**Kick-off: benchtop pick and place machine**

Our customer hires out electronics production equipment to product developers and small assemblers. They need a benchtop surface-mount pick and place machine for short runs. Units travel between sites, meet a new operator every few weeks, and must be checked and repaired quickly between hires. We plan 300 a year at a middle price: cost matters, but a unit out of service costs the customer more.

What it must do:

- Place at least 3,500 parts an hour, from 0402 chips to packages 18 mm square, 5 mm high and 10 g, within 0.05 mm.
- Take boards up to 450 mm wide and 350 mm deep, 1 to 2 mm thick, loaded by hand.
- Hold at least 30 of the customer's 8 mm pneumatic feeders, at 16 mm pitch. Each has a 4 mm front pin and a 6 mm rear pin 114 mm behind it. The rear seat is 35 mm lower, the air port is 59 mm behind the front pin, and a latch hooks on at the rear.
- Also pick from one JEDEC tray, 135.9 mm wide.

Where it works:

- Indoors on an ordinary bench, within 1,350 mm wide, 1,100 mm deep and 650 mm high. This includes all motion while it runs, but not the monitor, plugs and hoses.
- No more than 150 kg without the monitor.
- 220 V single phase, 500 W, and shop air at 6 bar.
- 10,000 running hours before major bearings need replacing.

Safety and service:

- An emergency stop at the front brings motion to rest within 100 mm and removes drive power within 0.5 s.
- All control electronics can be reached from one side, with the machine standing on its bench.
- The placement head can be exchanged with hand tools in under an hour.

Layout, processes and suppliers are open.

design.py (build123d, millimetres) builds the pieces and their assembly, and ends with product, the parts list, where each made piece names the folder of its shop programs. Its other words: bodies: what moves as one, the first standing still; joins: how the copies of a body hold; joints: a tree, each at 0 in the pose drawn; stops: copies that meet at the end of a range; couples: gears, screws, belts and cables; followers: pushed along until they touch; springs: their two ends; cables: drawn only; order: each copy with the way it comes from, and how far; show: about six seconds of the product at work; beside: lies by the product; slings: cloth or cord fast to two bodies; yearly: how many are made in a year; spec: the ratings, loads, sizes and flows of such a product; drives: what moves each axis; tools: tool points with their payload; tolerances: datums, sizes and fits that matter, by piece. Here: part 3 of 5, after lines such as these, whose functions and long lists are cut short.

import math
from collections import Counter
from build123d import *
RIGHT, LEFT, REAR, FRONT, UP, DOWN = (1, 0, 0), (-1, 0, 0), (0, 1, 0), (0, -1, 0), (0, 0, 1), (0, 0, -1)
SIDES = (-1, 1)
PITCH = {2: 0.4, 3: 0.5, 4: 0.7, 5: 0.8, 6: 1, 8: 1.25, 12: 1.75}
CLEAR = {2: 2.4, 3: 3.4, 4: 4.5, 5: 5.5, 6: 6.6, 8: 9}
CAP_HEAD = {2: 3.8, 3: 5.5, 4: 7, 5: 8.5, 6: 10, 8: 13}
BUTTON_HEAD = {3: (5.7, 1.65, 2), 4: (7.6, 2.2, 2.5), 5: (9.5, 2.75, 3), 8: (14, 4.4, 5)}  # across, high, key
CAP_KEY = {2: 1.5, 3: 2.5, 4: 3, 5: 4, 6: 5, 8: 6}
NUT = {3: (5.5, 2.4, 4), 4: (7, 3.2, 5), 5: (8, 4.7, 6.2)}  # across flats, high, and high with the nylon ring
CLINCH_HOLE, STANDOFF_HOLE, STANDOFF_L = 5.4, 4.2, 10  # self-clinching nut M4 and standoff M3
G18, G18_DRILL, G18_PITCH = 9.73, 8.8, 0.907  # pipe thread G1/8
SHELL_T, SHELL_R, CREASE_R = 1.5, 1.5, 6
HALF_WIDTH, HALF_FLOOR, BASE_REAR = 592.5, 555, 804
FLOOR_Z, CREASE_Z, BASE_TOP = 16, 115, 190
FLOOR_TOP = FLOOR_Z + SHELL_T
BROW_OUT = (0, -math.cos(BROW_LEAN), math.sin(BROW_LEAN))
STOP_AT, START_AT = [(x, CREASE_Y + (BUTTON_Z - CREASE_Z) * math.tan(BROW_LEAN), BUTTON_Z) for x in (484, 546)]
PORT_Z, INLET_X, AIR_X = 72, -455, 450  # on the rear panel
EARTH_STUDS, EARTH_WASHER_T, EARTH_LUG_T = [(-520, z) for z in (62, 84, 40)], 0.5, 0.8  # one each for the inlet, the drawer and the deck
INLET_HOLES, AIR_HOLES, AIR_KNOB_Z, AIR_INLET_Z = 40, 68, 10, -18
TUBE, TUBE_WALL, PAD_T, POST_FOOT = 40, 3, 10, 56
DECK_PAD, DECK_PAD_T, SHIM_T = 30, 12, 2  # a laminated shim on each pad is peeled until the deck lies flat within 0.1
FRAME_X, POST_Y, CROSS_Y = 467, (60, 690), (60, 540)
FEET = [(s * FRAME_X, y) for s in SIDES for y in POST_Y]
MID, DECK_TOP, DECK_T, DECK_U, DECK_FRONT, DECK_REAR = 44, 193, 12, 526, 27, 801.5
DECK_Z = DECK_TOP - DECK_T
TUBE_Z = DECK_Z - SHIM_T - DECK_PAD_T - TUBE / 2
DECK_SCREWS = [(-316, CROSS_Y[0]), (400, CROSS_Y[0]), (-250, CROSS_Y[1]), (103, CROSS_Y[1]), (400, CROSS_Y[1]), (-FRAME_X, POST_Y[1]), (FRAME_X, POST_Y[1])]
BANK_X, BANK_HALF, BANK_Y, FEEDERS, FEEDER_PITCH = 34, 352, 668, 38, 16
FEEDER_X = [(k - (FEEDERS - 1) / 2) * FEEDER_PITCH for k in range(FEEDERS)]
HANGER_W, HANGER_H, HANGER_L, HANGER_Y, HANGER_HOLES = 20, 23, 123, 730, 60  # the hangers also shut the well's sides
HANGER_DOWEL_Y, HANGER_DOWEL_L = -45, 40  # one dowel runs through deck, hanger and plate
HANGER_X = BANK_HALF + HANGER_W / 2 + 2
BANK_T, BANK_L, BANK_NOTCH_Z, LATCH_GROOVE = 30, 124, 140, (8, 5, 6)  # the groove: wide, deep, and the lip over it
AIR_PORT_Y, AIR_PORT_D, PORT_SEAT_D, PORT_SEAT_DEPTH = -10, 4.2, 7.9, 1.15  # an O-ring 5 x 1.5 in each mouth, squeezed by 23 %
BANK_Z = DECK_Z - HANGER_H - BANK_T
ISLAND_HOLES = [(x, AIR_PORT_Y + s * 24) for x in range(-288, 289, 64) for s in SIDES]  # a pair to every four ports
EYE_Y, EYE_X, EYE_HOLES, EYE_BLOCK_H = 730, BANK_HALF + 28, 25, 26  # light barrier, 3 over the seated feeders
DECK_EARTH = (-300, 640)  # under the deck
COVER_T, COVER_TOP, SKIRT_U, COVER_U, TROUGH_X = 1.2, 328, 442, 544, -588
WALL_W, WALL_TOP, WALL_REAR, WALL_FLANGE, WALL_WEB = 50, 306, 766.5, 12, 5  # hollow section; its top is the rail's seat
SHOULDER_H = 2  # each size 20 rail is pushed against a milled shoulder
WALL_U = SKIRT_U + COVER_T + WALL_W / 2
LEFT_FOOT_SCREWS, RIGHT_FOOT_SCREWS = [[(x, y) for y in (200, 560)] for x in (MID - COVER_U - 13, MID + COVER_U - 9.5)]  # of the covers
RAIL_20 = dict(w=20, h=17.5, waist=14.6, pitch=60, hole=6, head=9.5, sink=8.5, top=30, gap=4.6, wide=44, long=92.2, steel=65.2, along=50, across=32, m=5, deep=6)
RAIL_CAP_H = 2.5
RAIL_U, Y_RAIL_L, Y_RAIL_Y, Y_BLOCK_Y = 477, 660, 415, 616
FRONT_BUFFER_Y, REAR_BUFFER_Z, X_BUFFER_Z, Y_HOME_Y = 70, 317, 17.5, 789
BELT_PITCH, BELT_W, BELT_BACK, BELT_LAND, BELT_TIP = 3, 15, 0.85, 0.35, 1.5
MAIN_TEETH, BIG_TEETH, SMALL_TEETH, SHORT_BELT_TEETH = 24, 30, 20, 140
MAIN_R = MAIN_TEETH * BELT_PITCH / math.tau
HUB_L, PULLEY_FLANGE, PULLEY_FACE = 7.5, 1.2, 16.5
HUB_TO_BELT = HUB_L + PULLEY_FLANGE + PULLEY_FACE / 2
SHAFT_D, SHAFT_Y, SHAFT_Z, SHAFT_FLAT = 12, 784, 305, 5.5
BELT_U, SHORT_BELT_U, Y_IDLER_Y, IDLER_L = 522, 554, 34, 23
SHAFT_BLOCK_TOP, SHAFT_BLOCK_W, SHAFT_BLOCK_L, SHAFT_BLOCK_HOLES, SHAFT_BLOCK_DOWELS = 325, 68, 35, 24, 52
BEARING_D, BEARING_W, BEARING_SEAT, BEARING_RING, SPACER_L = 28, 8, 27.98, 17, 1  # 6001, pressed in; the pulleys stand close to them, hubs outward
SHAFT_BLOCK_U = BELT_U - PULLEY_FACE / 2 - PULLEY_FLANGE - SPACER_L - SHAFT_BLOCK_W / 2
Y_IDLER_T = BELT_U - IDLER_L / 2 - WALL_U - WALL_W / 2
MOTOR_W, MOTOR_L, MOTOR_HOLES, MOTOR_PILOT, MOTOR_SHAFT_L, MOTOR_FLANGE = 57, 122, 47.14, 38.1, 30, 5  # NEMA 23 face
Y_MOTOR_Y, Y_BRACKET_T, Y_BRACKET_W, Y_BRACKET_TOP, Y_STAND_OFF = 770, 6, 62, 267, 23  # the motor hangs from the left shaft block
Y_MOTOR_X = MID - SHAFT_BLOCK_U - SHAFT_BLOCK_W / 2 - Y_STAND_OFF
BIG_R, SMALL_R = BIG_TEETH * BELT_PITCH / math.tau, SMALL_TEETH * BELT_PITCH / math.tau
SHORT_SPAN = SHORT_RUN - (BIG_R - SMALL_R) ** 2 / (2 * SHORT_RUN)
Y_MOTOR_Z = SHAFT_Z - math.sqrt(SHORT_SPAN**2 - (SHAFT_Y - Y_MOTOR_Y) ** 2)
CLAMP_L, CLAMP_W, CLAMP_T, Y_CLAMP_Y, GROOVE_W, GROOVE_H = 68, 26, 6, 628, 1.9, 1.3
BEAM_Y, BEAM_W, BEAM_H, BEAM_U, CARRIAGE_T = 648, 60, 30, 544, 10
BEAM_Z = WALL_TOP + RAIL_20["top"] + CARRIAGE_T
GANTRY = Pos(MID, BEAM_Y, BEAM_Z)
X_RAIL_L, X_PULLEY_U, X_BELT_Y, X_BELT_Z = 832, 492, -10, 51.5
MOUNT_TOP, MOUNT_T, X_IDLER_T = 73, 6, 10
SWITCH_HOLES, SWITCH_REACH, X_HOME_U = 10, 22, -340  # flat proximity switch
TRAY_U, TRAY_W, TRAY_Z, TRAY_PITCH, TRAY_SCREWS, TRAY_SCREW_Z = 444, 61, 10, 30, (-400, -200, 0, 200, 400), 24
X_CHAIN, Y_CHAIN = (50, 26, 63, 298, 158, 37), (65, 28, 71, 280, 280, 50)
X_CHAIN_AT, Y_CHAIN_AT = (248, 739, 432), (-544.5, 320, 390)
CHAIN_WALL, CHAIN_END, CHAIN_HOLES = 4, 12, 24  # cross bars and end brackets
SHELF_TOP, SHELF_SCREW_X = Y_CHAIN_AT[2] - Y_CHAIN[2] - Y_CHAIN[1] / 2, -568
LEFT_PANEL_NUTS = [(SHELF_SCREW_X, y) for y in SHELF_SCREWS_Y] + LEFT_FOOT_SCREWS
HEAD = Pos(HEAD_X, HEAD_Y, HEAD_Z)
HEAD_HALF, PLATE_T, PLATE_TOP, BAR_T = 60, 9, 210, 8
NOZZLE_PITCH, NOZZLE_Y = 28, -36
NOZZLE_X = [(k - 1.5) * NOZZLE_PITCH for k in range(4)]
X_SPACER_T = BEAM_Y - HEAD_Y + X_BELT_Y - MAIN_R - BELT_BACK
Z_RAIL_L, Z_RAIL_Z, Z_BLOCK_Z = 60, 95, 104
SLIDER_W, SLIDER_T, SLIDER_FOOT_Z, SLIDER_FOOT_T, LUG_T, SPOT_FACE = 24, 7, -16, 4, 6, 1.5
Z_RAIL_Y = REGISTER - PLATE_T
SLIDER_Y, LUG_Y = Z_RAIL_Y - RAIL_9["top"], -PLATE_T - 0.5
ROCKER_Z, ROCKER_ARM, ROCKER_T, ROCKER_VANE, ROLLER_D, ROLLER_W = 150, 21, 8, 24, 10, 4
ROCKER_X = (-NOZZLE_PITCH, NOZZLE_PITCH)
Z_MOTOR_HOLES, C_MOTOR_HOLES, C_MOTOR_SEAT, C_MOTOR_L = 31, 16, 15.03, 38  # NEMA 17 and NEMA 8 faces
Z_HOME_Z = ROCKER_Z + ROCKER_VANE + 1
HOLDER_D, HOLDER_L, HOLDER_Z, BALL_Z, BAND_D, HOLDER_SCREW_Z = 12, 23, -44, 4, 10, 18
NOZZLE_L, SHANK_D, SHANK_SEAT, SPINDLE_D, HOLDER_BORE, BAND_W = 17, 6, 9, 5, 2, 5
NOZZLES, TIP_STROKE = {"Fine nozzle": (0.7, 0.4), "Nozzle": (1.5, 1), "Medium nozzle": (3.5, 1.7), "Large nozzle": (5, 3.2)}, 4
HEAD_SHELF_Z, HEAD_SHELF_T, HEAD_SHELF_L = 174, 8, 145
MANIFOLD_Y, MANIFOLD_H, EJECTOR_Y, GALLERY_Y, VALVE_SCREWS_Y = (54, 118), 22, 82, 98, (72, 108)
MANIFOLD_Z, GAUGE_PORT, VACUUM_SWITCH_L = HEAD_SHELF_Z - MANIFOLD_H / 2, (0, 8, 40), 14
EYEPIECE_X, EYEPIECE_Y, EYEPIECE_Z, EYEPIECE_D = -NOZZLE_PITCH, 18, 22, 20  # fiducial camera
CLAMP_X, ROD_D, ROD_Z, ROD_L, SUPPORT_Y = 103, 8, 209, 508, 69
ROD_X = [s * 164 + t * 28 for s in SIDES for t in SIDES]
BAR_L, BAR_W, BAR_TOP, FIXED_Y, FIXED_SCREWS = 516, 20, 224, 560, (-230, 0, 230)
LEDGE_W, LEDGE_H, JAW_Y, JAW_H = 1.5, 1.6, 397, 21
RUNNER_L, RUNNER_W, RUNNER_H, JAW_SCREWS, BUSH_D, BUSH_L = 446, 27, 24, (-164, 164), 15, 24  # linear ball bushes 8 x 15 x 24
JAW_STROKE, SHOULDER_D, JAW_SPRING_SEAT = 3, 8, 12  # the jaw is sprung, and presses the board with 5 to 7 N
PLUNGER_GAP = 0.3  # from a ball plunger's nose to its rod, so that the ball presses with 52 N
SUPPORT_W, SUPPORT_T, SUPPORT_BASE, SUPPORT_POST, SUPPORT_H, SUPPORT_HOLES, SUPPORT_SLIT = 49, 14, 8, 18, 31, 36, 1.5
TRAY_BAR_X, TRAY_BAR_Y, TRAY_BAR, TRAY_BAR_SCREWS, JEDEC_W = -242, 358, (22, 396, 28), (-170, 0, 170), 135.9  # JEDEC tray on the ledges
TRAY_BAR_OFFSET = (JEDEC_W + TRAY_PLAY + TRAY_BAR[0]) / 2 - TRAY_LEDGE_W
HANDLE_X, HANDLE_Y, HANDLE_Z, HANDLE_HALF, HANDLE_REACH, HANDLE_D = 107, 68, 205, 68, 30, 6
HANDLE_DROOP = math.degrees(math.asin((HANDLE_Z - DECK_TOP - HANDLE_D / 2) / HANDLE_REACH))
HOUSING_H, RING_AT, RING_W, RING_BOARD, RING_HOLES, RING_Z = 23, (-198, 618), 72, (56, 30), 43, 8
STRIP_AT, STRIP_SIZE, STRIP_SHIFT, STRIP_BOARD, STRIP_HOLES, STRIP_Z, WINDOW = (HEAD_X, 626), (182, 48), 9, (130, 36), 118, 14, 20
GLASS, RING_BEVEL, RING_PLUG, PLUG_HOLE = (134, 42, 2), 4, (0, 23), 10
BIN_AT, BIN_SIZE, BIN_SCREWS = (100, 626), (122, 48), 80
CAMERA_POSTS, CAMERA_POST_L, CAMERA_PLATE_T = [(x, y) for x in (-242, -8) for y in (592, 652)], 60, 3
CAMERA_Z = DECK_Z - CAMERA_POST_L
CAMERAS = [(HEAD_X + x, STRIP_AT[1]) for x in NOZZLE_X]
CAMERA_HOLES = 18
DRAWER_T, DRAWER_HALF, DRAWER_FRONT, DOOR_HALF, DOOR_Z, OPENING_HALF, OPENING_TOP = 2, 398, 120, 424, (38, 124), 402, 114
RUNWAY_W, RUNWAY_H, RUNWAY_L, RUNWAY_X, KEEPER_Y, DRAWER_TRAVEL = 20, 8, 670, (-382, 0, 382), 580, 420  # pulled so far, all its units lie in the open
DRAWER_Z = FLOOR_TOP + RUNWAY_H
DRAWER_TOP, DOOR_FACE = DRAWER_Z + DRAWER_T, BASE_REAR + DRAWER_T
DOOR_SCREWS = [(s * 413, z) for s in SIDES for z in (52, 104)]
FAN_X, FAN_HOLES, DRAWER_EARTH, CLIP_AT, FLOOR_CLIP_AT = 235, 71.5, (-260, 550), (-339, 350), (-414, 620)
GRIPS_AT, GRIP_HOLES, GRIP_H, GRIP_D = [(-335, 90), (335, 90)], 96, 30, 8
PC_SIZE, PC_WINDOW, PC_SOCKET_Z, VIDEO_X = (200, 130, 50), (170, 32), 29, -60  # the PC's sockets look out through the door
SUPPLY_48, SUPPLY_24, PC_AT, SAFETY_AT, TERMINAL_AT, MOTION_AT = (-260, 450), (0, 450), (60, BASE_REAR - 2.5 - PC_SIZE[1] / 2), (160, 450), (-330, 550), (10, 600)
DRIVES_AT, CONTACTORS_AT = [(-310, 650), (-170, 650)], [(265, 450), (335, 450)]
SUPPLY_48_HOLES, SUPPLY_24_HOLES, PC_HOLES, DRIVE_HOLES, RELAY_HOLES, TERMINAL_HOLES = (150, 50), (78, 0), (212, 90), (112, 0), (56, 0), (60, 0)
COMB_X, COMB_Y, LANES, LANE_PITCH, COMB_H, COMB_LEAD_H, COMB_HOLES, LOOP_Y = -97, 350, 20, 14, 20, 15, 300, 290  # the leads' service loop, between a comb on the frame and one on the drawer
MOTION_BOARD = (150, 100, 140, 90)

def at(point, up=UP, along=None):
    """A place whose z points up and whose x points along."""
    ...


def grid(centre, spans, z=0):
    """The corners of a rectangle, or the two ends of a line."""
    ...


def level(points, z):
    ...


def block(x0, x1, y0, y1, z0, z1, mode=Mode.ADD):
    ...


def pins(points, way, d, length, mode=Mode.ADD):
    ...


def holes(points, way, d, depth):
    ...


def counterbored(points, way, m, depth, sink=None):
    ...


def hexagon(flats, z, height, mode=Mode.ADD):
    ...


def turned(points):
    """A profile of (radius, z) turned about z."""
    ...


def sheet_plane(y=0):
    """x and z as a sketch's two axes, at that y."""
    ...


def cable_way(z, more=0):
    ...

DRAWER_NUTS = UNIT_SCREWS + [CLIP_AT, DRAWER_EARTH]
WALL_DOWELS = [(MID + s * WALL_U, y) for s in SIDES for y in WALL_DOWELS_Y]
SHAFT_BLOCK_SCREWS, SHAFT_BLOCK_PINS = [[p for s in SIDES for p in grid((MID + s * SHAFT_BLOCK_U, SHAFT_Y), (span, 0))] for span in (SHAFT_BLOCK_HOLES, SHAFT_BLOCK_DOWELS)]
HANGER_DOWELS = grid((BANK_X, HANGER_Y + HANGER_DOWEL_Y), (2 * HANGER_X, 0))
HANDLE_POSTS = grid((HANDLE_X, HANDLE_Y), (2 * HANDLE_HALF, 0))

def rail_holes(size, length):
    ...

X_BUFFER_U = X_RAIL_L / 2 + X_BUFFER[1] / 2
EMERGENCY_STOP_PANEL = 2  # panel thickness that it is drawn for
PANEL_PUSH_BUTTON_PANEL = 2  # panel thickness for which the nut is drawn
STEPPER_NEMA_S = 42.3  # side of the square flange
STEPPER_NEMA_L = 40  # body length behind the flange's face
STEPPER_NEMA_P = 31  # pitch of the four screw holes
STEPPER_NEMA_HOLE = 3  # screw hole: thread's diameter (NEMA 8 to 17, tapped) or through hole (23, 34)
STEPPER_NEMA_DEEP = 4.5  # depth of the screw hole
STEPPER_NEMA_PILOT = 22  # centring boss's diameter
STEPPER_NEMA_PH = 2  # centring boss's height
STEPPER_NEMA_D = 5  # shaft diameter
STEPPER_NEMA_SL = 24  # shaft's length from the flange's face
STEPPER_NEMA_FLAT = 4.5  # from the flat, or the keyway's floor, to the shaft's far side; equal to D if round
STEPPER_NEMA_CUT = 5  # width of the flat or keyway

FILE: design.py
STEPPER_NEMA_CL = 15  # length of the flat or keyway from the shaft's end
STEPPER_NEMA_FRONT = 8  # front end cap's thickness
STEPPER_NEMA_REAR = 9  # rear end cap's thickness
STEPPER_NEMA_CH = 4.5  # chamfer of the four corners
STEPPER_NEMA_HEAD = 0  # room cut in the corners for screw heads, radius; 0 if the holes are tapped
STEPPER_NEMA_WIRE = 1.2  # lead's outer diameter


def stepper_nema_helper(top, tall):
    """A length of the body behind the flange, with room for the screw heads."""
    with BuildPart() as block:
        with Locations((0, 0, top - tall / 2)):
            Box(STEPPER_NEMA_S, STEPPER_NEMA_S, tall)
        chamfer(block.edges().filter_by(Axis.Z), STEPPER_NEMA_CH)
        if STEPPER_NEMA_HEAD:
            for a in (45, 135, 225, 315):
                with Locations(Location((0, 0, 0), (0, 0, a)) * Location((STEPPER_NEMA_P * 0.7071, 0, top - tall / 2))):
                    Cylinder(STEPPER_NEMA_HEAD, tall, mode=Mode.SUBTRACT)
                    Box(STEPPER_NEMA_S, 2 * STEPPER_NEMA_HEAD, tall, align=(Align.MIN, Align.CENTER, Align.CENTER), mode=Mode.SUBTRACT)
    return block.part


def make_stepper_nema_caps():
    with BuildPart() as caps:
        with Locations((0, 0, -STEPPER_NEMA_FRONT / 2)):
            Box(STEPPER_NEMA_S, STEPPER_NEMA_S, STEPPER_NEMA_FRONT)
        chamfer(caps.edges().filter_by(Axis.Z), STEPPER_NEMA_CH)
        with Locations((0, 0, STEPPER_NEMA_PH / 2)):
            Cylinder(STEPPER_NEMA_PILOT / 2, STEPPER_NEMA_PH)
        with Locations((0, 0, STEPPER_NEMA_PH)):
            Hole(STEPPER_NEMA_D / 2 + 0.1, STEPPER_NEMA_PH + STEPPER_NEMA_FRONT - 1)
            CounterBoreHole(STEPPER_NEMA_D / 2 + 0.1, STEPPER_NEMA_D * 0.9, 0.6, STEPPER_NEMA_PH + 1)  # shallow recess in front of the bearing
        with Locations(*[(x, y, 0) for x in (-STEPPER_NEMA_P / 2, STEPPER_NEMA_P / 2) for y in (-STEPPER_NEMA_P / 2, STEPPER_NEMA_P / 2)]):
            Hole(STEPPER_NEMA_HOLE / 2, STEPPER_NEMA_DEEP)
        add(stepper_nema_helper(STEPPER_NEMA_REAR - STEPPER_NEMA_L, STEPPER_NEMA_REAR))
        with Locations((0, -STEPPER_NEMA_S / 2, STEPPER_NEMA_REAR * 0.6 - STEPPER_NEMA_L)):
            Box(4 * STEPPER_NEMA_WIRE + 1.5, 4, STEPPER_NEMA_WIRE + 1.5, mode=Mode.SUBTRACT)  # where the leads come out
        if not STEPPER_NEMA_HEAD:
            with Locations(*[(x, y, -STEPPER_NEMA_L + 0.6) for x in (-STEPPER_NEMA_P / 2, STEPPER_NEMA_P / 2) for y in (-STEPPER_NEMA_P / 2, STEPPER_NEMA_P / 2)]):
                Cylinder((STEPPER_NEMA_S - STEPPER_NEMA_P) / 4, 1.2, mode=Mode.SUBTRACT)  # the case screws' heads lie in these
    return caps.part


def make_stepper_nema_stator():
    return stepper_nema_helper(-STEPPER_NEMA_FRONT, STEPPER_NEMA_L - STEPPER_NEMA_FRONT - STEPPER_NEMA_REAR)


def make_stepper_nema_shaft():
    low = 1.2 - STEPPER_NEMA_FRONT
    with BuildPart() as shaft:
        with Locations((0, 0, (STEPPER_NEMA_SL + low) / 2)):
            Cylinder(STEPPER_NEMA_D / 2, STEPPER_NEMA_SL - low)
        chamfer(shaft.edges().group_by(Axis.Z)[-1], 0.06 * STEPPER_NEMA_D)
        if STEPPER_NEMA_FLAT < STEPPER_NEMA_D:
            with Locations((0, STEPPER_NEMA_FLAT - STEPPER_NEMA_D / 2, STEPPER_NEMA_SL - STEPPER_NEMA_CL / 2)):
                Box(STEPPER_NEMA_CUT, STEPPER_NEMA_D, STEPPER_NEMA_CL, align=(Align.CENTER, Align.MIN, Align.CENTER), mode=Mode.SUBTRACT)
    return shaft.part


def make_stepper_nema_leads():
    with BuildPart() as leads:
        with Locations(*[Location((k * STEPPER_NEMA_WIRE * 1.05, -STEPPER_NEMA_S / 2 - 5, STEPPER_NEMA_REAR * 0.6 - STEPPER_NEMA_L), (90, 0, 0)) for k in (-1.5, -0.5, 0.5, 1.5)]):
            Cylinder(STEPPER_NEMA_WIRE / 2, 14)
    return leads.part


BALL_PLUNGER_D = 12  # thread, M
BALL_PLUNGER_L = 26  # body length, without the nose
BALL_PLUNGER_NOSE = 8  # ball diameter
BALL_PLUNGER_S = 2.5  # stroke; the nose stands out as far
BALL_PLUNGER_SLOT = 0  # screwdriver slot's width; 0 with a hexagon socket
BALL_PLUNGER_HEX = 6  # hexagon socket across flats; 0 with a slot
BALL_PLUNGER_DEEP = 4.8  # depth of the slot or socket


def make_ball_plunger_body():
    r = BALL_PLUNGER_NOSE / 2
    lip = 0.12 * r
    mouth = math.sqrt(r * r - max(0, r - BALL_PLUNGER_S - lip) ** 2) + 0.02
    with BuildPart() as body:
        with Locations((0, 0, -BALL_PLUNGER_L / 2)):
            Cylinder(BALL_PLUNGER_D / 2, BALL_PLUNGER_L)
        chamfer(body.edges().filter_by(GeomType.CIRCLE), 0.08 * BALL_PLUNGER_D)
        with Locations((0, 0, -lip / 2)):
            Cylinder(mouth, lip, mode=Mode.SUBTRACT)  # rolled in, keeps the ball
        with Locations((0, 0, -lip - 0.3 * BALL_PLUNGER_L)):
            Cylinder(r + 0.05, 0.6 * BALL_PLUNGER_L, mode=Mode.SUBTRACT)  # room for the spring
        if BALL_PLUNGER_SLOT:
            with Locations((0, 0, BALL_PLUNGER_DEEP / 2 - BALL_PLUNGER_L)):
                Box(2 * BALL_PLUNGER_D, BALL_PLUNGER_SLOT, BALL_PLUNGER_DEEP, mode=Mode.SUBTRACT)
        else:
            with BuildSketch(Plane.XY.offset(-BALL_PLUNGER_L)):
                RegularPolygon(BALL_PLUNGER_HEX / 2, 6, major_radius=False)
            extrude(amount=BALL_PLUNGER_DEEP, mode=Mode.SUBTRACT)
    return body.part


def make_ball_plunger_ball():
    with BuildPart() as ball:
        with Locations((0, 0, BALL_PLUNGER_S - BALL_PLUNGER_NOSE / 2)):
            Sphere(BALL_PLUNGER_NOSE / 2)
    return ball.part


# ---------------------------------------------------------------- bought parts
def make_screw(name):
    standard, size = BOUGHT_SCREWS[name].split()
    m, length = map(int, size[1:].split("x"))
    r, lead = m / 2, 0.6 * PITCH[m]
    shank = [(0, -length), (r - lead, -length), (r, lead - length), (r, 0)]
    with BuildPart() as screw:
        if standard == "ISO4762":
            head = CAP_HEAD[m] / 2
            turned(shank + [(head, 0), (head, 0.9 * m), (head - 0.08 * m, m), (0, m)])
            hexagon(CAP_KEY[m], m, -0.55 * m, Mode.SUBTRACT)
        elif standard == "ISO7380":
            across, high, key = BUTTON_HEAD[m]
            with BuildSketch(Plane.XZ):
                with BuildLine():
                    Polyline((0.2 * across + 0.15 * m, high), (0, high), *shank, (across / 2, 0), (across / 2, 0.15 * high))
                    ThreePointArc((across / 2, 0.15 * high), (0.41 * across, 0.67 * high), (0.2 * across + 0.15 * m, high))
                make_face()
            revolve(axis=Axis.Z)
            hexagon(key, high, -0.6 * high, Mode.SUBTRACT)
        elif standard == "ISO10642":
            turned(shank[:3] + [(r, -0.62 * m), (1.12 * m, 0), (0, 0)])
            hexagon(BUTTON_HEAD[m][2], 0, -0.4 * m, Mode.SUBTRACT)
        else:
            turned(shank + [(0, 0)])
            hexagon(m / 2, 0, -0.4 * m, Mode.SUBTRACT)
    return screw.part


def ring(bore, outside, z0, z1):
    with BuildPart() as part:
        turned([(bore / 2, z0), (outside / 2, z0), (outside / 2, z1), (bore / 2, z1)])
    return part.part


def make_lock_nut(m):
    flats, steel, high = NUT[m]
    with BuildPart() as nut:
        hexagon(flats, 0, steel)
        turned([(0, steel), (0.47 * flats, steel), (0.4 * flats, high), (0, high)])
        holes([(0, 0, 0)], UP, m, high)
    return nut.part


def make_keeper_screw():
    with BuildPart() as screw:
        turned([(0, -7), (2, -7), (2.5, -6.5), (2.5, 0), (3.5, 0), (3.5, 2.5), (5.5, 2.5), (5.5, 4.7), (5, 5.2), (0, 5.2)])
        block(-0.6, 0.6, -6, 6, 3.9, 6, Mode.SUBTRACT)
    return screw.part


def make_jaw_screw():
    r, top = SHOULDER_D / 2, RUNNER_W + JAW_STROKE
    with BuildPart() as screw:
        turned([(0, -11), (2.4, -11), (3, -10.4), (3, -2.6), (2.3, -2.6), (2.3, 0), (r, 0), (r, top), (6.5, top), (6.5, top + 5), (6, top + 5.5), (0, top + 5.5)])
        hexagon(4, top + 5.5, -3.3, Mode.SUBTRACT)
    return screw.part


def make_clinch_nut():
    with BuildPart() as nut:
        turned([(2, -0.9), (CLINCH_HOLE / 2, -0.9), (CLINCH_HOLE / 2, 0), (3.95, 0), (3.95, 2), (2, 2)])
    return nut.part


def make_standoff(m, length, stud):
    with BuildPart() as post:
        hexagon(NUT[m][0], 0, length)
        holes([(0, 0, length)], DOWN, m, 2 * m)
        pins([(0, 0, 0)], DOWN, m, stud)
    return post.part


def make_dowel(d, length):
    with BuildPart() as dowel:
        turned([(0, 0), (d / 2 - 0.5, 0), (d / 2, 0.5), (d / 2, length - 0.5), (d / 2 - 0.5, length), (0, length)])
    return dowel.part


def make_tube_plug():
    bore = TUBE - 2 * TUBE_WALL
    with BuildPart() as plug:
        for side, r, length in ((TUBE, TUBE_WALL + 1, 3), (bore, 1, -11)):
            with BuildSketch():
                RectangleRounded(side, side, r)
            extrude(amount=length)
        block(2 - bore / 2, bore / 2 - 2, 2 - bore / 2, bore / 2 - 2, -11, 0, Mode.SUBTRACT)
    return plug.part


def rail_section(size, play=0):
    w, n, h = size["w"] / 2 + play, size["waist"] / 2 + play, size["h"]
    half = [(w, -play), (w, 0.45 * h), (n, 0.58 * h), (n, 0.68 * h), (w, 0.8 * h), (w, 0.95 * h + play), (w - 0.05 * h, h + play)]
    with BuildSketch() as section:
        Polygon(*half, *[(-y, z) for y, z in half[::-1]], align=None)
    return Plane.YZ * section.sketch


def make_rail(size, length):
    with BuildPart() as rail:
        extrude(rail_section(size), amount=length / 2, both=True)
        with Locations(*[(x, 0, size["h"]) for x in rail_holes(size, length)]):
            CounterBoreHole(size["hole"] / 2, size["head"] / 2, size["sink"])
    return rail.part


def make_rail_block(size):
    with BuildPart() as runner:
        block(-size["steel"] / 2, size["steel"] / 2, -size["wide"] / 2, size["wide"] / 2, size["gap"], size["top"])
        block(-size["long"] / 2, size["long"] / 2, -0.485 * size["wide"], 0.485 * size["wide"], size["gap"], 0.96 * size["top"])
        extrude(rail_section(size, 0.05), amount=size["long"], both=True, mode=Mode.SUBTRACT)
        holes(grid((0, 0), (size["along"], size["across"]), size["top"]), DOWN, size["m"], size["deep"])
    return runner.part


def motor_case(width, length, corner, pilot, pilot_h, shaft, deep):
    """A square stepper behind its face at z = 0, with its pilot and the hole for its shaft."""
    with BuildPart() as case:
        block(-width / 2, width / 2, -width / 2, width / 2, -length, 0)
        chamfer(case.edges().filter_by(Axis.Z), corner)
        pins([(0, 0, 0)], UP, pilot, pilot_h)
        holes([(0, 0, pilot_h)], DOWN, shaft + 0.1, pilot_h + deep)
    return case.part


def make_main_motor():
    with BuildPart() as motor:
        add(motor_case(MOTOR_W, MOTOR_L, 3, MOTOR_PILOT, 1.6, 8, 60))
        for x, y, _ in grid((0, 0), (MOTOR_HOLES, MOTOR_HOLES)):  # room for the screws' heads
            block(x - math.copysign(5, x), 2 * x, y - math.copysign(5, y), 2 * y, -MOTOR_L, -MOTOR_FLANGE, Mode.SUBTRACT)
        holes(grid((0, 0), (MOTOR_HOLES, MOTOR_HOLES)), DOWN, 5.2, MOTOR_FLANGE)
        for z in (-14, -80, -92):  # seams of the end caps and the encoder's cover
            with BuildSketch(Plane.XY.offset(z)):
                Rectangle(MOTOR_W + 2, MOTOR_W + 2)
                Rectangle(MOTOR_W - 1.6, MOTOR_W - 1.6, mode=Mode.SUBTRACT)
            extrude(amount=-1, mode=Mode.SUBTRACT)
    return motor.part


def motor_shaft(d, inside, out, flat, flat_from, bore=0):
    with BuildPart() as shaft:
        turned([(bore / 2, -inside), (d / 2, -inside), (d / 2, out - 0.3), (d / 2 - 0.3, out), (bore / 2, out)])
        block(flat, d, -d, d, flat_from, out, Mode.SUBTRACT)
    return shaft.part


def make_nozzle_motor():
    with BuildPart() as motor:
        add(motor_case(20, C_MOTOR_L, 0.8, 15, 1.5, 5, C_MOTOR_L))
        holes(grid((0, 0), (C_MOTOR_HOLES, C_MOTOR_HOLES)), DOWN, 2, 3)
    return motor.part


def make_nozzle_spindle():
    with BuildPart() as spindle:
        add(ring(2.5, 4.98, -C_MOTOR_L - 6, 16))
        block(2.2, 5, -5, 5, 7, 13, Mode.SUBTRACT)
    return spindle.part


def toothed_wheel(teeth, bore):
    """HTD 3M teeth between two flanges, from z = 0."""
    outside = teeth * BELT_PITCH / math.tau - 0.38
    with BuildPart() as wheel:
        pins([(0, 0, 0), (0, 0, PULLEY_FLANGE + PULLEY_FACE)], UP, 2 * round(outside + 2), PULLEY_FLANGE)
        with BuildSketch(Plane.XY.offset(PULLEY_FLANGE)):
            Circle(outside)
            with PolarLocations(outside, teeth, start_angle=180 / teeth):
                Rectangle(2.56, 1.9, mode=Mode.SUBTRACT)
        extrude(amount=PULLEY_FACE)
        holes([(0, 0, 0)], UP, bore, 2 * PULLEY_FLANGE + PULLEY_FACE)
    return wheel.part


def make_pulley(teeth, bore):
    with BuildPart() as pulley:
        add(ring(bore, bore + 8, 0, HUB_L))
        with Locations((0, 0, HUB_L)):
            add(toothed_wheel(teeth, bore))
        for way in (RIGHT, REAR):
            holes([(0, 0, HUB_L / 2)], way, 4, bore)
    return pulley.part


def make_idler():
    with BuildPart() as idler, Locations((0, 0, -PULLEY_FLANGE - PULLEY_FACE / 2)):
        add(toothed_wheel(MAIN_TEETH, 9.1))
    return idler.part

def belt_point(s, h, r1, r2, span):
    """The point s along the pitch line from the top of the first pulley, and h outside it."""
    lean = math.asin((r1 - r2) / span)
    run, turn = span * math.cos(lean), r2 * (math.pi - 2 * lean)
    for length, centre, r, start, curved in ((run, 0, r1, math.pi / 2 - lean, 0), (turn, span, r2, math.pi / 2 - lean, 1), (run, span, r2, lean - math.pi / 2, 0), (math.inf, 0, r1, lean - math.pi / 2, 1)):
        if s < length:
            a, on = start - curved * s / r, s * (1 - curved)
            return centre + (r + h) * math.cos(a) + on * math.sin(a), (r + h) * math.sin(a) - on * math.cos(a)
        s -= length


def make_belt(r1, r2, span, phase=BELT_PITCH / 2):
    lean = math.asin((r1 - r2) / span)
    length = 2 * span * math.cos(lean) + math.pi * (r1 + r2) + 2 * lean * (r1 - r2)
    tooth = ((-0.85, -BELT_LAND), (-0.5, -BELT_TIP), (0.5, -BELT_TIP), (0.85, -BELT_LAND))
    inside = [belt_point((k * BELT_PITCH + phase + u) % length, h, r1, r2, span) for k in range(round(length / BELT_PITCH)) for u, h in tooth]
    (ax, ay), (bx, by) = [(c + (r + BELT_BACK) * math.sin(lean), (r + BELT_BACK) * math.cos(lean)) for c, r in ((0, r1), (span, r2))]
    with BuildPart() as belt:
        with BuildLine() as back:
            Line((ax, ay), (bx, by))
            ThreePointArc((bx, by), (span + r2 + BELT_BACK, 0), (bx, -by))
            Line((bx, -by), (ax, -ay))
            ThreePointArc((ax, -ay), (-r1 - BELT_BACK, 0), (ax, ay))
        extrude(Pos(0, 0, -BELT_W / 2) * Face(back.wire(), [Wire.make_polygon(inside)]), amount=BELT_W, dir=UP)
    return belt.part


def make_drag_chain(wide, high, radius, upper, lower, clear):
    """Side links, cross bars and end brackets; the loop's centre is the origin, and both runs go toward -x."""
    link, t, cheek = 25, CHAIN_WALL, (wide - clear) / 2
    bends = round(math.pi * radius / link)
    links = [Location((-link * k, s * radius), 90 * s) for s, run in ((1, upper), (-1, lower)) for k in range(int(run / link) + 1) if link * k < run - 8]
    links += [Rot(0, 0, 180 * k / bends - 90) * Pos(radius, 0) for k in range(1, bends)]
    with BuildSketch() as plate:
        Circle(radius + high / 2)
        Circle(radius - high / 2, mode=Mode.SUBTRACT)
        Rectangle(4 * radius, 4 * radius, align=(Align.MAX, Align.CENTER), mode=Mode.SUBTRACT)
        for s, run in ((1, upper), (-1, lower)):
            with Locations((-run / 2, s * radius)):
                Rectangle(run, high)
        with Locations(*links):
            Circle(2.5, mode=Mode.SUBTRACT)
            with Locations((high / 2, 0), (-high / 2, 0)):
                Rectangle(high * 0.7, 1.2, mode=Mode.SUBTRACT)
    with BuildSketch() as bars:
        for s, run in ((1, upper), (-1, lower)):
            with Locations(*[(-link * (k + 0.5), s * radius + e * (high - t) / 2) for k in range(int(run / link) + 1) if link * (k + 0.8) < run - 2 * CHAIN_END for e in SIDES]):
                Rectangle(14, t)
            with Locations((CHAIN_END - run, s * radius - (high - t) / 2)):
                Rectangle(2 * CHAIN_END, t)
        for r in (radius + high / 2 - t / 2 - 0.5, radius - high / 2 + t / 2):
            with PolarLocations(r, bends, 90 / bends - 90, 180):
                Rectangle(t, 14 * r / radius)
    with BuildPart() as chain:
        extrude(Plane.XZ * bars.sketch, amount=clear / 2 + 1, both=True)
        for y in (-wide / 2, clear / 2):
            extrude(sheet_plane(y) * plate.sketch, amount=cheek, dir=REAR)
        for s, run in ((1, upper), (-1, lower)):
            holes(grid((CHAIN_END - run, 0), (0, CHAIN_HOLES), s * radius - high / 2), UP, CLEAR[4], t)
    return chain.part


def make_buffer(wide, long, high, span, floor):
    with BuildPart() as buffer:
        block(-wide / 2, wide / 2, -long / 2, long / 2, 0, high)
        fillet(buffer.edges().filter_by(Axis.Z), 2)
        counterbored(grid((0, 0), (span, 0), high), DOWN, 4, high, high - floor)
    return buffer.part


def make_home_switch():
    with BuildPart() as switch:
        block(-9, 9, 0, 30, 0, 10)
        holes(grid((0, SWITCH_REACH), (SWITCH_HOLES, 0)), UP, 3.2, 10)
        holes(grid((0, SWITCH_REACH), (SWITCH_HOLES, 0), 10), DOWN, 6, 3.5)
    return switch.part


def make_feeder_sensor():
    with BuildPart() as sensor:
        block(-17, 17, -6, 6, 0, 14)
        holes(grid((0, 0), (EYE_HOLES, 0)), UP, 3.2, 14)
        pins([(17, 0, 8)], RIGHT, 7, 2)
    return sensor.part


def make_camera(side, high, lens_d, lens_l):
    with BuildPart() as camera:
        block(-side / 2, side / 2, -side / 2, side / 2, 0, high)
        turned([(0, high), (lens_d / 2, high), (lens_d / 2, high + lens_l), (lens_d / 2 - 2, high + lens_l), (lens_d / 2 - 3, high + lens_l - 2), (0, high + lens_l - 2)])
        holes(grid((0, 0), (0, CAMERA_HOLES)), UP, 3, 6)
    return camera.part


def make_fiducial_camera():
    with BuildPart() as camera:
        turned([(0, -34), (6, -34), (11, -38), (14, -38), (14, -26), (EYEPIECE_D / 2, -24), (EYEPIECE_D / 2, 13), (0, 13)])
    return camera.part


def make_camera_glass():
    with BuildPart() as glass:
        with BuildSketch():
            RectangleRounded(*GLASS[:2], 4)
        extrude(amount=GLASS[2])
    return glass.part


def make_nozzle():
    with BuildPart() as nozzle:
        turned([(1.4, -7), (2.5, -7), (2.5, -5), (5, -5), (7, -3), (7, -1.5), (5, -1.5), (5, 0), (2.98, 0), (2.98, BALL_Z - 1.4), (2.3, BALL_Z - 0.5), (2.3, BALL_Z + 0.5),
                (2.98, BALL_Z + 1.4), (2.98, 7.5), (2.2, 8.5), (1, 8.5), (1, TIP_STROKE - 2), (1.7, TIP_STROKE - 2), (1.7, -3), (1.4, -3)])
    return nozzle.part


def make_nozzle_tip(outside, bore):  # the nozzle's own spring presses it out with 1 to 2 N
    with BuildPart() as tip:
        turned([(bore / 2, -NOZZLE_L), (outside / 2, -NOZZLE_L), (outside / 2, 1.5 - NOZZLE_L), (1.37, -12), (1.37, -3), (1.65, -3), (1.65, -2), (0.9, -2), (0.9, -12), (bore / 2, 1.5 - NOZZLE_L)])
    return tip.part


def make_swivel():
    with BuildPart() as swivel:
        turned([(2.5, 0), (4.5, 0), (4.5, 6), (5, 6), (5, 17), (3.5, 17), (3.5, 18), (4.5, 18), (4.5, 19), (2, 19), (2, 9), (1.25, 9), (1.25, 5), (2.5, 5)])
    return swivel.part


def make_ejector():
    with BuildPart() as ejector:
        turned([(0, -5), (2.5, -5), (2.5, 0), (5, 0), (5, 26), (4, 26), (4, 29), (6, 29), (6, 44), (4.5, 44), (4.5, 49), (0, 49)])
        pins([(9, 0, 10)], UP, 10, 16)  # this tank fills with the supply, and empties into the nozzle when the valve shuts
        pins([GAUGE_PORT], FRONT, 6, 5)
        holes([(0, 0, -5)], UP, 2, 54)
        holes([(0, 0, 49)], DOWN, 4, 7)
        holes([(0, 0, 18)], REAR, 3, 6)
        holes([GAUGE_PORT], FRONT, 3, 4)
        holes([GAUGE_PORT], FRONT, 1, GAUGE_PORT[1])
    return ejector.part


def make_vacuum_switch():
    with BuildPart() as switch:
        pins([(0, 0, 0)], DOWN, 3, 3)
        hexagon(7, 0, 3)
        pins([(0, 0, 3)], UP, 7, VACUUM_SWITCH_L - 3)
    return switch.part


def make_valve():
    front, rear = [y - GALLERY_Y for y in VALVE_SCREWS_Y]
    with BuildPart() as valve:
        block(-5, 5, front - 3, rear + 3, -8, 0)
        block(-5, 5, front + 4, rear - 4, -30, -8)
        holes([(0, front, 0), (0, rear, 0)], DOWN, 2.2, 8)
        block(-1.2, 1.2, EJECTOR_Y - GALLERY_Y - 1.2, 1.2, -6, -3, Mode.SUBTRACT)
        holes([(0, 0, 0), (0, EJECTOR_Y - GALLERY_Y, 0)], DOWN, 2.2, 4)
    return valve.part


def make_air_elbow():
    with BuildPart() as elbow:
        pins([(0, 0, -6)], UP, G18, 6)
        hexagon(13, 0, 5)
        pins([(0, 0, 5)], UP, 12.8, 15.4)
        pins([(0, 0, 14)], RIGHT, 12, 21)
        holes([(0, 0, -6)], UP, 4.2, 21)
        holes([(0, 0, 14)], RIGHT, 6, 21)
    return elbow.part


def make_air_plug():
    with BuildPart() as plug:
        pins([(0, 0, 0)], DOWN, G18, 7)
        hexagon(5, 0, -4, Mode.SUBTRACT)
    return plug.part


def make_power_supply(length, width, spans, m):
    with BuildPart() as supply:
        block(-length / 2, length / 2, -width / 2, width / 2, 0, 30)
        block(length / 2 - 16, length / 2, 8 - width / 2, width / 2 - 8, 16, 30, Mode.SUBTRACT)
        holes(grid((0, 0), spans), UP, m, 5)
    return supply.part


def make_cabinet_unit(length, width, high, spans):
    """A boxed unit on a flange 3 thick."""
    with BuildPart() as unit:
        block(-spans[0] / 2 - 6, spans[0] / 2 + 6, -width / 2, width / 2, 0, 3)
        block(-length / 2, length / 2, -width / 2, width / 2, 3, high)
        block(6 - length / 2, length / 2 - 6, width / 2 - 9, width / 2, high - 10, high, Mode.SUBTRACT)
        holes(grid((0, 0), spans), UP, CLEAR[4], 3)
    return unit.part


def make_pc():
    length, width, high = PC_SIZE
    with BuildPart() as pc:
        add(make_cabinet_unit(length, width, high, PC_HOLES))
        sockets = [(VIDEO_X, 0, 14, 4.6), (-25, 0, 12, 10.5)] + [(x, z, 12.5, 5) for x in (15, 45) for z in (-4.5, 4.5)]  # HDMI, RJ45 and four USB type A
        for x, z, wide, tall in sockets:
            block(x - wide / 2, x + wide / 2, -width / 2, 9 - width / 2, PC_SOCKET_Z + z - tall / 2, PC_SOCKET_Z + z + tall / 2, Mode.SUBTRACT)
    return pc.part


MONITOR_PLUG_L = 24


def make_monitor_plug():  # HDMI type A
    with BuildPart() as plug:
        block(-7, 7, -2.3, 2.3, -8, 0)
        block(-10, 10, -5.5, 5.5, 0, MONITOR_PLUG_L)
    return plug.part


def make_drawer_grip():
    half, high = GRIP_HOLES / 2, GRIP_H - GRIP_D / 2
    with BuildPart() as grip:
        with BuildLine(Plane.XZ) as path:
            FilletPolyline((-half, 0), (-half, high), (half, high), (half, 0), radius=12)
        with BuildSketch(), Locations((-half, 0)):
            Circle(GRIP_D / 2)
        sweep(path=path.line)
        holes(grid((0, 0), (GRIP_HOLES, 0)), UP, 4, 9)
    return grip.part


def make_cable_comb():
    with BuildPart() as comb:
        block(-COMB_HOLES / 2 - 6, COMB_HOLES / 2 + 6, -6, 6, 0, 3)
        block(-LANES * LANE_PITCH / 2 - 2, LANES * LANE_PITCH / 2 + 2, -4, 4, 3, COMB_H)
        with Locations((0, 0, COMB_H)), GridLocations(LANE_PITCH, 1, LANES, 1):
            Box(7, 12, 2 * (COMB_H - COMB_LEAD_H + 4), mode=Mode.SUBTRACT)
        holes(grid((0, 0), (COMB_HOLES, 0)), UP, CLEAR[4], 3)
    return comb.part


def make_valve_island():
    with BuildPart() as island:
        block(-305, 305, AIR_PORT_Y - 29, AIR_PORT_Y + 29, -5, 0)
        block(-305, 305, AIR_PORT_Y - 20, AIR_PORT_Y + 20, -16, -5)
        with Locations(*[(x, AIR_PORT_Y, -26) for x in FEEDER_X]):
            Box(10, 34, 20)
        holes([(x, AIR_PORT_Y, 0) for x in FEEDER_X], DOWN, 3, 8)
        holes(level(ISLAND_HOLES, 0), DOWN, CLEAR[4], 5)
    return island.part


def make_regulator():
    with BuildPart() as regulator:
        block(-20, 20, -40, 40, 0, 34)
        pins([(0, AIR_KNOB_Z, 0)], DOWN, 28, 16)
        pins([(0, AIR_INLET_Z, 0)], DOWN, 14, 6)
        holes([(0, AIR_INLET_Z, -6)], UP, 8, 18)
        holes(grid((0, 0), (0, AIR_HOLES)), UP, 4, 9)
    return regulator.part


def make_fan():
    with BuildPart() as fan:
        with BuildSketch():
            RectangleRounded(80, 80, 4)
            Circle(38.2, mode=Mode.SUBTRACT)
            Circle(17.5)
            with PolarLocations(27, 7):
                Rectangle(26, 2, rotation=20)
        extrude(amount=25)
        holes(grid((0, 0), (FAN_HOLES, FAN_HOLES)), UP, 4.3, 25)
    return fan.part


def make_edge_trim():
    with BuildPart() as trim:
        extrude(cable_way(1, 2), amount=-SHELL_T - 2)
        extrude(cable_way(0, 3), amount=-SHELL_T, mode=Mode.SUBTRACT)
        extrude(cable_way(0), amount=-SHELL_T)
        extrude(cable_way(1, -1), amount=-SHELL_T - 2, mode=Mode.SUBTRACT)
    return trim.part


CLIP_REACH, CLIP_T = 11, 1.2


def make_cable_clip():
    with BuildPart() as clip:
        block(1 - CLIP_REACH, 5, -5, 5, 0, 2 * CLIP_T)
        pins([(-CLIP_REACH, -5, 3 + CLIP_T)], REAR, 6 + 2 * CLIP_T, 10)
        holes([(-CLIP_REACH, -5, 3 + CLIP_T)], REAR, 6, 10)
        holes([(0, 0, 0)], UP, 4.4, 2 * CLIP_T)
    return clip.part


def make_earth_lug():
    with BuildPart() as lug:
        pins([(0, 0, 0)], UP, 8, EARTH_LUG_T)
        block(0, 16, -2, 2, 0, EARTH_LUG_T)
        block(9, 16, -2, 2, EARTH_LUG_T, 4)
        holes([(0, 0, 0)], UP, 4.3, EARTH_LUG_T)
    return lug.part


MONITOR_W, MONITOR_Z = 296, (62, 268)


def make_monitor():
    with BuildPart() as monitor:
        block(-92, 92, -30, 36, 0, 6)
        block(-34, 34, 6, 20, 6, 170)
        block(-MONITOR_W / 2, MONITOR_W / 2, -8, 6, *MONITOR_Z)
        block(13 - MONITOR_W / 2, MONITOR_W / 2 - 13, -8, -6, MONITOR_Z[0] + 13, MONITOR_Z[1] - 13, Mode.SUBTRACT)
        holes([(0, 6, MONITOR_Z[0] - 4)], REAR, 30, 16)
    return monitor.part


def make_monitor_screen():
    with BuildPart() as screen:
        block(14 - MONITOR_W / 2, MONITOR_W / 2 - 14, -7, -6, MONITOR_Z[0] + 14, MONITOR_Z[1] - 14)
    return screen.part


# ---------------------------------------------------------------- where each copy stands
def spots(points, up=UP, frame=Pos()):
    return [frame * at(p, up) for p in points]


def moved(places, shift):
    return [place * shift for place in places]


def set_screws(pulley, bore):
    """One on the shaft's flat, and one square to it."""
    return [pulley * at((bore / 2 + 3.5, 0, HUB_L / 2), RIGHT), pulley * at((0, bore / 2 + 4, HUB_L / 2), REAR)]


def rail_screws(rail, size, length):
    return spots([(x, 0, size["h"] - size["sink"]) for x in rail_holes(size, length)], UP, rail)


def rail_caps(rail, length):
    return spots([(x, 0, RAIL_20["h"] - RAIL_CAP_H) for x in rail_holes(RAIL_20, length)], UP, rail)


def buffer_screws(buffers, size):
    return [p for place in buffers for p in spots(grid((0, 0), (size[3], 0), size[4]), UP, place)]


def switch_screws(switches):
    return [p for place in switches for p in spots(grid((0, SWITCH_REACH), (SWITCH_HOLES, 0), 6.5), UP, place)]


def on_walls(points):
    return [at((MID + s * SKIRT_U, y, z), (-s, 0, 0)) for s in SIDES for y, z in points]


def on_rear(points, inside=None, face=BASE_REAR, t=SHELL_T):
    """On the rear panel's outside, or so far in from its inner face."""
    return [at((p[0], face, p[1]), REAR, LEFT) if inside is None else at((p[0], face - t - inside, p[1]), FRONT, RIGHT) for p in points]


def on_door(points, inside=None):
    return on_rear(points, inside, DOOR_FACE, DRAWER_T)


BUTTONS = [at(p, BROW_OUT, RIGHT) for p in (STOP_AT, START_AT)]
Y_RAILS = [at((MID + s * RAIL_U, Y_RAIL_Y, WALL_TOP), UP, REAR) for s in SIDES]
X_RAIL = GANTRY * at((0, 0, BEAM_H / 2), FRONT, RIGHT)
Z_RAILS = [HEAD * at((x, Z_RAIL_Y, Z_RAIL_Z), FRONT, UP) for x in NOZZLE_X]
BEARINGS = [at((MID + s * SHAFT_BLOCK_U + t * (SHAFT_BLOCK_W / 2 - BEARING_W), SHAFT_Y, SHAFT_Z), (t, 0, 0)) for s in SIDES for t in SIDES]
SHAFT_PULLEYS = [at((MID + s * (BELT_U + HUB_TO_BELT), SHAFT_Y, SHAFT_Z), (-s, 0, 0), UP) for s in SIDES]
BIG_PULLEY = at((MID - SHORT_BELT_U - HUB_TO_BELT, SHAFT_Y, SHAFT_Z), RIGHT, UP)
SHORT_BELT = at((MID - SHORT_BELT_U, SHAFT_Y, SHAFT_Z), LEFT, (0, Y_MOTOR_Y - SHAFT_Y, Y_MOTOR_Z - SHAFT_Z))
SHORT_LEAN = math.asin((BIG_R - SMALL_R) / SHORT_SPAN)
SHORT_PHASE = -BIG_R * (math.atan2(SHAFT_Y - Y_MOTOR_Y, SHAFT_Z - Y_MOTOR_Z) + math.pi / BIG_TEETH - math.pi / 2 + SHORT_LEAN) % BELT_PITCH
SMALL_TURN = math.pi / 2 - SHORT_LEAN - (SHORT_PHASE - SHORT_SPAN * math.cos(SHORT_LEAN)) % BELT_PITCH / SMALL_R - math.pi / SMALL_TEETH
SMALL_PULLEY = SHORT_BELT * Location((SHORT_SPAN, 0, -HUB_TO_BELT), math.degrees(SMALL_TURN))
Y_MOTOR = at((Y_MOTOR_X, Y_MOTOR_Y, Y_MOTOR_Z), LEFT, UP)
Y_IDLERS = [at((MID + s * BELT_U, Y_IDLER_Y, SHAFT_Z), (s, 0, 0), UP) for s in SIDES]
X_MOTOR = GANTRY * at((-X_PULLEY_U, X_BELT_Y, MOUNT_TOP), DOWN, RIGHT)
X_PULLEY = GANTRY * at((-X_PULLEY_U, X_BELT_Y, X_BELT_Z + HUB_TO_BELT), DOWN, RIGHT)
X_IDLER = GANTRY * Pos(X_PULLEY_U, X_BELT_Y, X_BELT_Z)
FRONT_BUFFERS = [Pos(MID + s * (RAIL_U - 3), FRONT_BUFFER_Y, WALL_TOP + SHOULDER_H) for s in SIDES]
REAR_BUFFERS = [at((MID + s * SHAFT_BLOCK_U, WALL_REAR, REAR_BUFFER_Z), FRONT, RIGHT) for s in SIDES]
X_BUFFERS = [GANTRY * at((s * X_BUFFER_U, 0, X_BUFFER_Z), FRONT, UP) for s in SIDES]
Y_HOME, X_HOME = Pos(MID - SHAFT_BLOCK_U, Y_HOME_Y - SWITCH_REACH, SHAFT_BLOCK_TOP), GANTRY * Pos(X_HOME_U, -3, BEAM_H)
Z_HOMES = [HEAD * at((x, -PLATE_T, Z_HOME_Z), FRONT, RIGHT) for x in ROCKER_X]
Z_MOTORS = [HEAD * at((x, 0, ROCKER_Z), FRONT, RIGHT) for x in ROCKER_X]
ROCKERS = [HEAD * at((x, SLIDER_Y + 0.5, ROCKER_Z), FRONT, RIGHT) for x in ROCKER_X]
ROLLERS = [rocker * Pos(s * ROCKER_ARM, 0, 0.5) for rocker in ROCKERS for s in SIDES]
SLIDERS = [HEAD * Pos(x, 0, 0) for x in NOZZLE_X]
C_MOTORS = moved(SLIDERS, at((0, NOZZLE_Y, SLIDER_FOOT_Z), DOWN, FRONT))
HOLDERS = moved(SLIDERS, Pos(0, NOZZLE_Y, HOLDER_Z))
SUPPORTS = [Pos(CLAMP_X + x, SUPPORT_Y, DECK_TOP) for x in ROD_X]
JAW, RUNNER = Pos(CLAMP_X, JAW_Y, ROD_Z), Pos(CLAMP_X, JAW_Y - JAW_STROKE, ROD_Z)
PLUNGERS = [RUNNER * at((s * (ROD_X[3] + ROD_D / 2 + PLUNGER_GAP), -RUNNER_W / 2, 0), (-s, 0, 0)) for s in SIDES]
BANK = Pos(BANK_X, HANGER_Y, BANK_Z)
TROUGH_WEB = TROUGH_X + COVER_T + SHELL_T
X_CHAIN_FLOOR, Y_CHAIN_LIFT = BEAM_Z + TRAY_Z, Y_CHAIN_AT[2] + Y_CHAIN[2] - Y_CHAIN[1] / 2
HEAD_SHELF_TOP = HEAD_SHELF_Z + HEAD_SHELF_T
INLET = on_rear([(INLET_X, PORT_Z)])[0]
FAN_POINTS, INLET_POINTS = grid((FAN_X, PORT_Z), (FAN_HOLES, FAN_HOLES)), grid((INLET_X, PORT_Z), (INLET_HOLES, 0))
EARTH_LUGS = [*on_rear(EARTH_STUDS, EARTH_WASHER_T), at((*DRAWER_EARTH, DRAWER_TOP), UP, REAR), at((*DECK_EARTH, DECK_Z), DOWN, LEFT)]
CLIPS = [Pos(*CLIP_AT, DRAWER_TOP), Pos(*FLOOR_CLIP_AT, FLOOR_TOP)]
COMBS = [Pos(COMB_X, COMB_Y, DRAWER_TOP), at((COMB_X, CROSS_Y[1], TUBE_Z - TUBE / 2), DOWN, RIGHT)]
PC = Location((*PC_AT, DRAWER_TOP), 180)
MONITOR_PLUG = PC * at((VIDEO_X, -PC_SIZE[1] / 2, PC_SOCKET_Z), FRONT, RIGHT)
Y_LEGS = [at((MID + s * BELT_U, Y_CLAMP_Y, SHAFT_Z + MAIN_R + BELT_BACK), UP, REAR) for s in SIDES]
EJECTORS = moved(SLIDERS, Pos(0, EJECTOR_Y, HEAD_SHELF_Z))
X_CLAMP_Y = X_SPACER_T + BELT_BACK + BELT_LAND
Y_MOTOR_POINTS = grid((0, 0), (MOTOR_HOLES, MOTOR_HOLES))

PLACES = {
    "Floor": [Pos(0, 0, FLOOR_Z)], "Front panel": [Pos()], "Left panel": [Pos()], "Right panel": [Pos()], "Rear panel": [Pos(0, BASE_REAR, 0)],
    "Post foot": [Pos(x, y, FLOOR_TOP) for x, y in FEET],
    "Frame post": [Pos(x, y, FLOOR_TOP + PAD_T) for x, y in FEET],
    "Frame side": [at((s * FRAME_X, POST_Y[0] - TUBE / 2, TUBE_Z), REAR, RIGHT) for s in SIDES],
    "Frame cross": [at((TUBE / 2 - FRAME_X, y, TUBE_Z), RIGHT, REAR) for y in CROSS_Y],
    "Tube plug": [at((s * FRAME_X, y + t * TUBE / 2, TUBE_Z), (0, t, 0), RIGHT) for s in SIDES for t, y in zip(SIDES, POST_Y)],
    "Deck pad": [Pos(x, y, DECK_Z - SHIM_T - DECK_PAD_T) for x, y in DECK_SCREWS], "Deck shim": spots(level(DECK_SCREWS, DECK_Z - SHIM_T)),
    "Levelling foot": [Pos(x, y, 0) for x, y in FEET],
    "Drawer runway": [Pos(x, 0, FLOOR_TOP) for x in RUNWAY_X], "Keeper screw": [Pos(x, KEEPER_Y, DRAWER_Z) for x in RUNWAY_X[::2]], "Drawer": [Pos()],
    "Drawer clinch nut": spots(level(DRAWER_NUTS, DRAWER_Z), DOWN), "Rear clinch nut": on_rear(DOOR_SCREWS, 0), "Floor clinch nut": spots(level([FLOOR_CLIP_AT], FLOOR_Z), DOWN),
    "Cable clip": CLIPS, "Cable comb": COMBS, "Drawer grip": on_door(GRIPS_AT),
    "Drive supply": [Pos(*SUPPLY_48, DRAWER_TOP)], "Logic supply": [Pos(*SUPPLY_24, DRAWER_TOP)], "Industrial PC": [PC], "Monitor plug": [MONITOR_PLUG],
    "Stepper drive": [Pos(*p, DRAWER_TOP) for p in DRIVES_AT], "Safety relay": [Pos(*SAFETY_AT, DRAWER_TOP)],
    "Drive contactor": [Pos(*p, DRAWER_TOP) for p in CONTACTORS_AT], "Mains terminal": [Pos(*TERMINAL_AT, DRAWER_TOP)],
    "Motion board post": spots(grid(MOTION_AT, MOTION_BOARD[2:], DRAWER_Z)), "Motion board": [Pos(*MOTION_AT, DRAWER_Z + STANDOFF_L)],
    "Stop button": BUTTONS[:1], "Stop button mushroom": BUTTONS[:1], "Stop button nut": moved(BUTTONS[:1], Pos(0, 0, EMERGENCY_STOP_PANEL - SHELL_T)), "Stop button contacts": BUTTONS[:1],
    "Start button": BUTTONS[1:], "Start button cap": BUTTONS[1:], "Start button nut": moved(BUTTONS[1:], Pos(0, 0, PANEL_PUSH_BUTTON_PANEL - SHELL_T)),
    "Mains inlet": [INLET], "Mains switch rocker": [INLET], "Inlet nut": on_rear(INLET_POINTS, 0), "Fan": on_door([(FAN_X, PORT_Z)], 0), "Fan nut": on_door(FAN_POINTS, 25),
    "Air regulator": on_rear([(AIR_X, PORT_Z)], 0), "Earth washer": on_rear(EARTH_STUDS, 0), "Earth lug": EARTH_LUGS, "Earth nut": on_rear(EARTH_STUDS, EARTH_WASHER_T + EARTH_LUG_T),
    "Left clinch nut": spots(level(LEFT_PANEL_NUTS, BASE_TOP - SHELL_T), DOWN), "Right clinch nut": spots(level(RIGHT_FOOT_SCREWS, BASE_TOP - SHELL_T), DOWN),
    "Edge trim": [Pos(0, 0, BASE_TOP), Pos(0, 0, SHELF_TOP)],
    "Deck": [Pos(0, 0, DECK_Z)], "Wall dowel": spots(level(WALL_DOWELS + SHAFT_BLOCK_PINS, DECK_Z + 2)),
    "Left wall": [Pos(MID - WALL_U, 0, DECK_TOP)], "Right wall": [Pos(MID + WALL_U, 0, DECK_TOP)],
    "Shaft block": [Pos(MID + s * SHAFT_BLOCK_U, SHAFT_Y, DECK_TOP) for s in SIDES],
    "Shaft bearing outer ring": BEARINGS, "Shaft bearing inner ring": BEARINGS, "Shaft spacer": moved(BEARINGS[:1], Pos(0, 0, BEARING_W)),
    "Cross shaft": [Pos(MID, SHAFT_Y, SHAFT_Z)], "Shaft pulley": SHAFT_PULLEYS, "Reduction pulley": [BIG_PULLEY],
    "Y motor bracket": [Pos(Y_MOTOR_X, Y_MOTOR_Y, Y_MOTOR_Z)], "Y tension block": [Pos(Y_MOTOR_X, 0, 0)], "Main motor": [Y_MOTOR, X_MOTOR],
    "Main motor shaft": [SMALL_PULLEY * Pos(0, 0, MID - SHORT_BELT_U + HUB_TO_BELT - Y_MOTOR_X), X_MOTOR],
    "Y motor pulley": [SMALL_PULLEY], "Y motor belt": [SHORT_BELT],
    "Y idler plate": [at((MID + s * (BELT_U - IDLER_L / 2 - Y_IDLER_T / 2) - Y_IDLER_T / 2, Y_IDLER_Y, SHAFT_Z), RIGHT, REAR) for s in SIDES],
    "Idler pulley": Y_IDLERS + [X_IDLER], "Idler sleeve": Y_IDLERS + [X_IDLER],
    "Y belt": [at((MID + s * BELT_U, Y_IDLER_Y, SHAFT_Z), RIGHT, REAR) for s in SIDES],
    "Y rail": Y_RAILS, "Y rail block": moved(Y_RAILS, Pos(Y_BLOCK_Y - Y_RAIL_Y, 0, 0)),
    "Y rail cap": [p for rail in Y_RAILS for p in rail_caps(rail, Y_RAIL_L)], "X rail cap": rail_caps(X_RAIL, X_RAIL_L),
    "Front buffer": FRONT_BUFFERS, "Rear buffer": REAR_BUFFERS, "X buffer": X_BUFFERS, "Y home switch": [Y_HOME], "Home switch": [X_HOME, *Z_HOMES],
    "Feeder hanger": [Pos(BANK_X + s * HANGER_X, HANGER_Y, BANK_Z + BANK_T) for s in SIDES], "Feeder plate": [BANK], "Feeder well front": [BANK], "Feeder valve island": [BANK],
    "Hanger dowel": spots(level(HANGER_DOWELS, DECK_Z - (HANGER_H + HANGER_DOWEL_L) / 2)),
    "Island seal": spots([(x, AIR_PORT_Y, PORT_SEAT_DEPTH / 2) for x in FEEDER_X], DOWN, BANK), "Feeder seal": spots([(x, AIR_PORT_Y, BANK_T - PORT_SEAT_DEPTH + 0.75) for x in FEEDER_X], UP, BANK),
    "Sensor block": [Pos(BANK_X + s * EYE_X, EYE_Y, DECK_TOP) for s in SIDES],
    "Feeder sensor": [Location((BANK_X + s * EYE_X, EYE_Y, DECK_TOP + EYE_BLOCK_H), 90 + 90 * s) for s in SIDES],
    "Camera post": spots(level(CAMERA_POSTS, DECK_Z), DOWN), "Camera plate": [Pos(0, 0, CAMERA_Z - CAMERA_PLATE_T)],
    "Fast camera": [Pos(*p, CAMERA_Z) for p in CAMERAS], "Precision camera": [Pos(*RING_AT, CAMERA_Z)],
    "Ring light housing": [Pos(*RING_AT, DECK_TOP)], "Ring light board": [Pos(*RING_AT, DECK_TOP + RING_Z)],
    "Strip light housing": [Pos(*STRIP_AT, DECK_TOP)], "Strip light board": [Pos(*STRIP_AT, DECK_TOP + STRIP_Z)],
    "Camera glass": [Pos(*STRIP_AT, DECK_TOP + HOUSING_H - GLASS[2])], "Reject bin": [Pos(*BIN_AT, DECK_TOP)],
    "Fixed bar": [Pos(CLAMP_X, FIXED_Y, DECK_TOP)], "Rod support": SUPPORTS, "Clamp rod": spots([(CLAMP_X + x, SUPPORT_Y - SUPPORT_T / 2, ROD_Z) for x in ROD_X], REAR),
    "Clamp runner": [RUNNER], "Clamp jaw": [JAW], "Clamp bush": spots([(x, (BUSH_L - RUNNER_W) / 2, 0) for x in ROD_X[1:3]], FRONT, RUNNER),
    "Jaw screw": spots([(x, 0, 0) for x in JAW_SCREWS], FRONT, JAW), "Jaw spring": spots([(x, -JAW_SPRING_SEAT, 0) for x in JAW_SCREWS], REAR, RUNNER),
    "Ball plunger": PLUNGERS, "Plunger ball": moved(PLUNGERS, Pos(0, 0, PLUNGER_GAP - BALL_PLUNGER_S)),
    "Tray bar": [Location((TRAY_BAR_X + s * TRAY_BAR_OFFSET, TRAY_BAR_Y, DECK_TOP), 90 - 90 * s) for s in SIDES],

    "Handle post": [Location((x, y, DECK_TOP), 90 - 90 * s) for s, (x, y, _) in zip(SIDES, HANDLE_POSTS)], "Handle": [Pos(HANDLE_X, HANDLE_Y, HANDLE_Z) * Rot(HANDLE_DROOP, 0, 0)],
